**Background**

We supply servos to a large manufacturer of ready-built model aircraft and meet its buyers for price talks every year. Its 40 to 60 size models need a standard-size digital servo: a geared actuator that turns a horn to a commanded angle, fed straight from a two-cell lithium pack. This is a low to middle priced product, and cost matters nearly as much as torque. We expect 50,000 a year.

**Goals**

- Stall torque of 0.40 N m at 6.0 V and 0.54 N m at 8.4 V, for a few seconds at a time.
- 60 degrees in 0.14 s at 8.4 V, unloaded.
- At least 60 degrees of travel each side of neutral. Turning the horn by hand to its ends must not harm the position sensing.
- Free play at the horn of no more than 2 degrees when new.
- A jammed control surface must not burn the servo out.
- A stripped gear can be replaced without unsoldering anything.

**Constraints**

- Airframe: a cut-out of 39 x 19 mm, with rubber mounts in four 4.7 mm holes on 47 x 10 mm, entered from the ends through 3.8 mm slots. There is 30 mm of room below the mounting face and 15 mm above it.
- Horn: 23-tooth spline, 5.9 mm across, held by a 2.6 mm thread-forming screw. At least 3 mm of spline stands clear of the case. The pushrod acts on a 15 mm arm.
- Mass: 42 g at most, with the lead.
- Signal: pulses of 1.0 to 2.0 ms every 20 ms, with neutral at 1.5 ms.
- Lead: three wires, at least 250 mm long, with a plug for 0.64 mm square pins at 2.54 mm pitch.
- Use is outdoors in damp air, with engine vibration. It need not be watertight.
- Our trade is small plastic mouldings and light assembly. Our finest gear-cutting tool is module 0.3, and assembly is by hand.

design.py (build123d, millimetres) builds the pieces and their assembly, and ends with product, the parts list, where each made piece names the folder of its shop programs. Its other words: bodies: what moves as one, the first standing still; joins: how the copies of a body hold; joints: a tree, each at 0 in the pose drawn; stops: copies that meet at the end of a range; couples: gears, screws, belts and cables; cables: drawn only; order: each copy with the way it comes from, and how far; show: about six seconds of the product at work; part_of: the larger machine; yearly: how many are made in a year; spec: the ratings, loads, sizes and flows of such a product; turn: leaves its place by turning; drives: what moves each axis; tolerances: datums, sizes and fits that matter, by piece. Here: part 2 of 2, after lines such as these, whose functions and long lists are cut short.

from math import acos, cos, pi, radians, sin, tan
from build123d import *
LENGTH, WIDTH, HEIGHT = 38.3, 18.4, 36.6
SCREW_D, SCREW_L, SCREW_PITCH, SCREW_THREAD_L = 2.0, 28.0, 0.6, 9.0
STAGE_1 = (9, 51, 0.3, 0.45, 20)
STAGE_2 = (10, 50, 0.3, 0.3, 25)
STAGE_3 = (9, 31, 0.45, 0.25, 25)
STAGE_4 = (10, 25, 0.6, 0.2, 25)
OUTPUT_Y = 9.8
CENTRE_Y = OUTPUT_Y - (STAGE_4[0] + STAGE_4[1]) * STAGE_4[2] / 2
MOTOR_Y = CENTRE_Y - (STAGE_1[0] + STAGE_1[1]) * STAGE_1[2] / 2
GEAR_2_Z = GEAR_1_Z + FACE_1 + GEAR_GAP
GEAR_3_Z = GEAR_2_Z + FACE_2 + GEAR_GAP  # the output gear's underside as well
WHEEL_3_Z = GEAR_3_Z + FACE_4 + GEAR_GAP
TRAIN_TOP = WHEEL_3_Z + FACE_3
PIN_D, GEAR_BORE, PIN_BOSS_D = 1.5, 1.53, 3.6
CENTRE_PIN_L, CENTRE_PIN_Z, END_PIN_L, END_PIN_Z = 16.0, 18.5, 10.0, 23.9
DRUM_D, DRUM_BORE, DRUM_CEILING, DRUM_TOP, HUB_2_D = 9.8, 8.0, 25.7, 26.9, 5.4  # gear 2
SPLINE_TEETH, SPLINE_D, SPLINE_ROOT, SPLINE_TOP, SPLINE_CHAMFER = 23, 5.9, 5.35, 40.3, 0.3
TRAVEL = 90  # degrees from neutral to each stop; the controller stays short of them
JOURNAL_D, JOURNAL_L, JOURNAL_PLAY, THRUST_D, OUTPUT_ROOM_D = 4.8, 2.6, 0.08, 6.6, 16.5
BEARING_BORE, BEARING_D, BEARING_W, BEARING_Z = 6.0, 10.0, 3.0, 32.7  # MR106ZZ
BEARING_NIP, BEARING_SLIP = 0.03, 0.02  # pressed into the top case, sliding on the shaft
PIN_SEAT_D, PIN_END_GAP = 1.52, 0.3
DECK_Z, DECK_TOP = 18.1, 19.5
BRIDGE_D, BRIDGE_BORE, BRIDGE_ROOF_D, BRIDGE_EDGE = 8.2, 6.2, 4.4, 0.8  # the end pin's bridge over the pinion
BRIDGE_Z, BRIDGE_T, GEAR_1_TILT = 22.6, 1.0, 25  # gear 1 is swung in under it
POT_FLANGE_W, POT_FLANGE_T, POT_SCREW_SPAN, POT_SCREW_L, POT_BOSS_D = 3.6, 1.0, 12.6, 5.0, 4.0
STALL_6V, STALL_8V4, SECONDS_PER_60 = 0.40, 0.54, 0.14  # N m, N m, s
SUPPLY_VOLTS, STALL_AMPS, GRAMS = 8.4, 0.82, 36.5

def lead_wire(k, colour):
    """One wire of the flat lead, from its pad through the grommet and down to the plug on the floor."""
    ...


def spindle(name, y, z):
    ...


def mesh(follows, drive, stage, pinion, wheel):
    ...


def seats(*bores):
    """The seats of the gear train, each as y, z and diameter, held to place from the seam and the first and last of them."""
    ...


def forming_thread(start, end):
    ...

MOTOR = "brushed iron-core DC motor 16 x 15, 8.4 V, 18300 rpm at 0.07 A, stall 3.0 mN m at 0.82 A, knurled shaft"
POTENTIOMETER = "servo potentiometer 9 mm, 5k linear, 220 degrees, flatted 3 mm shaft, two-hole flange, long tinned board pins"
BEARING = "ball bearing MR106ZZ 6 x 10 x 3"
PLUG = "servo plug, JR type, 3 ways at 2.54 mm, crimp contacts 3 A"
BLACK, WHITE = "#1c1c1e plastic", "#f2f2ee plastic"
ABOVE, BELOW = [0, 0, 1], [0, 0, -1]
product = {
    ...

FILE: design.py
    "pieces": {
        "Top case": {"folder": "top_case", "material": "PA6-GF30", "finish": BLACK},
        "Middle case": {"folder": "middle_case", "material": "PA6-GF30", "finish": BLACK},
        "Bottom cover": {"folder": "bottom_cover", "material": "PA6-GF30", "finish": BLACK},
        "First gear": {"folder": "gear_1", "material": "PA6", "finish": WHITE},
        "Second gear": {"folder": "gear_2", "material": "acetal (POM)", "finish": WHITE},
        "Third gear": {"folder": "gear_3", "material": "acetal (POM)", "finish": WHITE},
        "Output gear": {"folder": "output_gear", "material": "acetal (POM)", "finish": WHITE},
        "Motor pinion": {"folder": "motor_pinion", "material": "brass C360", "finish": "brass"},
        "Control board": {"folder": "control_board", "material": "FR4", "finish": "green"},
        "Grommet": {"folder": "grommet", "material": "TPE", "finish": "black rubber"},
        "Insulating pad": {"folder": "insulating_pad", "material": "foam", "finish": "dark grey foam"},
        "Label": {"folder": "label", "material": "PET", "finish": "#101014 plastic"},
        "Motor": {"bought": MOTOR, "material": "steel", "finish": "zinc steel", "grams": 7.7},
        "Motor rotor": {"bought": MOTOR, "material": "steel", "finish": "copper", "grams": 4.0},
        "Potentiometer": {"bought": POTENTIOMETER, "material": "PBT-GF30", "finish": "#2a4f8f plastic", "grams": 1.2},
        "Potentiometer shaft": {"bought": POTENTIOMETER, "material": "brass", "finish": "brass", "grams": 0.8},
        "Bearing inner ring": {"bought": BEARING, "material": "bearing steel 100Cr6", "finish": "steel", "grams": 0.35},
        "Bearing outer ring": {"bought": BEARING, "material": "bearing steel 100Cr6", "finish": "steel", "grams": 0.35},
        "Centre pin": {"bought": "hardened dowel pin 1.5 m6 x 16, steel, ISO 8734", "material": "hardened steel", "finish": "steel", "grams": 0.22},
        "End pin": {"bought": "hardened dowel pin 1.5 m6 x 10, steel, ISO 8734", "material": "hardened steel", "finish": "steel", "grams": 0.14},
        "Case screw": {"bought": "thread-forming screw for plastics 2 x 28, low pan head, cross recess", "material": "steel", "finish": "blackened steel", "grams": 0.7,
                       "threads": forming_thread(SCREW_L - SCREW_THREAD_L, SCREW_L)},
        "Potentiometer screw": {"bought": "thread-forming screw for plastics 2 x 5, low pan head, cross recess", "material": "steel", "finish": "zinc steel", "grams": 0.18,
                                "threads": forming_thread(0, POT_SCREW_L)},
        "Plug housing": {"bought": PLUG, "material": "PBT-GF30", "finish": BLACK, "grams": 0.25},
        "Plug contact": {"bought": PLUG, "material": "phosphor bronze", "finish": "brass", "grams": 0.07},
    },
    "bodies": {
        "case": ["Middle case-1"],
        "output": ["Output gear-1", "Bearing inner ring-1", "Potentiometer shaft-1"],
        "third gear": ["Third gear-1"],
        "second gear": ["Second gear-1"],
        "first gear": ["First gear-1"],
        "rotor": ["Motor rotor-1", "Motor pinion-1"],
    },
    # The two pins are pushed in by hand and shut in by their blind seats; the potentiometer's shaft is keyed by its flat; the bearing slides on the output shaft
    "joins": [
        ["Motor-1", "Middle case-1", "press"],
        ["Motor pinion-1", "Motor rotor-1", "press"],
        ["Bearing outer ring-1", "Top case-1", "press"],
        ["Control board-1", "Motor-1", "solder"],
        ["Control board-1", "Potentiometer-1", "solder"],
        ["Insulating pad-1", "Bottom cover-1", "glue"],  # pad and label are self-adhesive
        ["Label-1", "Top case-1", "glue"],
    ],
    "joints": [
        {**spindle("output", OUTPUT_Y, BEARING_Z), "range": [-TRAVEL, TRAVEL]},
        spindle("third gear", CENTRE_Y, WHEEL_3_Z),
        spindle("second gear", MOTOR_Y, DRUM_TOP),
        spindle("first gear", CENTRE_Y, GEAR_2_Z),
        spindle("rotor", MOTOR_Y, DECK_Z),
    ],
    "stops": [{"joint": "output", "at": end, "between": ["Output gear-1", "Top case-1"]} for end in (-TRAVEL, TRAVEL)],
    "couples": [
        mesh("third gear", "output", STAGE_4, "Third gear-1", "Output gear-1"),
        mesh("second gear", "third gear", STAGE_3, "Second gear-1", "Third gear-1"),
        mesh("first gear", "second gear", STAGE_2, "First gear-1", "Second gear-1"),
        mesh("rotor", "first gear", STAGE_1, "Motor pinion-1", "First gear-1"),
    ],
    "drives": [{"joint": "output", "by": ["Motor-1", "Motor rotor-1"], "rated": STALL_6V, "peak": STALL_8V4, "speed": round(60 / SECONDS_PER_60), "brake": False}],
    # Rail VBAT: 6.0 to 8.4 V, 0.82 A at stall, from the receiver through the plug and the red and brown wires (22 AWG) to J1.
    # Rail +3V3: 3.3 V, 5 mA, from regulator U2, for controller U1 and the potentiometer.
    # Motor: driven by the bridge Q1 to Q4 (30 V, 5 A or more); its terminals are soldered into the board at M1.
    # Potentiometer: its three pins are soldered into the board at RV1, its wiper on U1's analogue input.
    # Command pulse: the orange wire to J1, on U1's timer input. There is no brake, fan or stop button.
    "cables": [lead_wire(k, colour) for k, colour in ((-1, "#3b2a24"), (0, "#c81e28"), (1, "#f58a32"))],
    "order": [
        {"put": ["Middle case-1"]},
        {"put": ["Potentiometer-1", "Potentiometer shaft-1"], "from": BELOW, "travel": 32},
        {"put": ["Potentiometer screw-1", "Potentiometer screw-2"], "from": BELOW, "travel": 36},
        {"group": "motor", "steps": [{"put": ["Motor-1", "Motor rotor-1"]}, {"put": ["Motor pinion-1"], "from": ABOVE, "travel": 6}]},
        {"put": ["@motor"], "from": BELOW, "travel": 28},
        # The lead comes with its plug crimped on; it is threaded through the grommet and soldered to the board
        {"group": "wired board", "steps": [{"put": ["Control board-1"]}, {"put": ["Grommet-1"], "from": [0, 1, 0], "travel": 8},
                                           {"put": ["Plug housing-1", "Plug contact-1", "Plug contact-2", "Plug contact-3"], "from": [0, 1, 0], "travel": 8}]},
        {"put": ["@wired board"], "from": BELOW, "travel": 36},  # over the motor's terminals and the potentiometer's pins, which are then soldered from below
        # Gear 1 is slid in aslant under the bridge, and laid down about its mesh with the pinion
        {"put": ["First gear-1"], "turn": {"at": [0, MOTOR_Y + STAGE_1[0] * STAGE_1[2] / 2, GEAR_2_Z], "axis": [1, 0, 0], "angle": GEAR_1_TILT}, "path": [[0, 2, 1.5], [0, 0, 12]]},
        {"put": ["Centre pin-1", "End pin-1"], "from": ABOVE, "travel": 14},
        {"put": ["Second gear-1"], "from": ABOVE, "travel": 20},
        {"put": ["Output gear-1"], "from": ABOVE, "travel": 16},  # lug to the rear, with the potentiometer at its middle
        {"put": ["Third gear-1"], "from": ABOVE, "travel": 26},  # then teeth, pins and journal are greased
        # The bearing is pressed home by its outer ring while the top case is still open
        {"group": "top", "steps": [{"put": ["Top case-1"]}, {"put": ["Bearing inner ring-1", "Bearing outer ring-1"], "from": BELOW, "travel": 16}]},
        {"put": ["@top"], "from": ABOVE, "travel": 46},
        {"group": "cover", "steps": [{"put": ["Bottom cover-1"]}, {"put": ["Insulating pad-1"], "from": ABOVE, "travel": 5}]},
        {"put": ["@cover"], "from": BELOW, "travel": 50},
        {"put": [f"Case screw-{n}" for n in (1, 2, 3, 4)], "from": BELOW, "travel": 80},
        {"put": ["Label-1"], "from": ABOVE, "travel": 54},
    ],
    "show": [
        {"move": {"output": 60}, "seconds": 1},
        {"move": {"output": -60}, "seconds": 1.5},
        {"move": {"output": 85}, "seconds": 1.3},
        {"move": {"output": -85}, "seconds": 1.4},
        {"move": {"output": 0}, "seconds": 0.8},
    ],
    "tolerances": {
        "Middle case": seats((CENTRE_Y, DECK_TOP, PIN_D), (MOTOR_Y, END_PIN_Z + 1, PIN_D), (MOTOR_Y, DECK_Z + 1, BRIDGE_BORE), (OUTPUT_Y, GEAR_3_Z + 1, JOURNAL_D)),
        "Top case": seats((CENTRE_Y, TRAIN_TOP + 1, PIN_SEAT_D), (MOTOR_Y, TRAIN_TOP + 1, PIN_SEAT_D), (OUTPUT_Y, BEARING_Z + 1, BEARING_D - BEARING_NIP)),
    },
    "part_of": "radio-controlled model aircraft",
    "spec": {
        "size": [WIDTH, None, SPLINE_TOP], "grams": GRAMS, "volts": SUPPLY_VOLTS,
        "loads": [{"joint": "output", "newton_metres": STALL_8V4}, {"on": "Output gear-1", "newtons": 36, "way": [0, 1, 0], "at": [0, OUTPUT_Y, SPLINE_TOP - 1]}],
    },
}
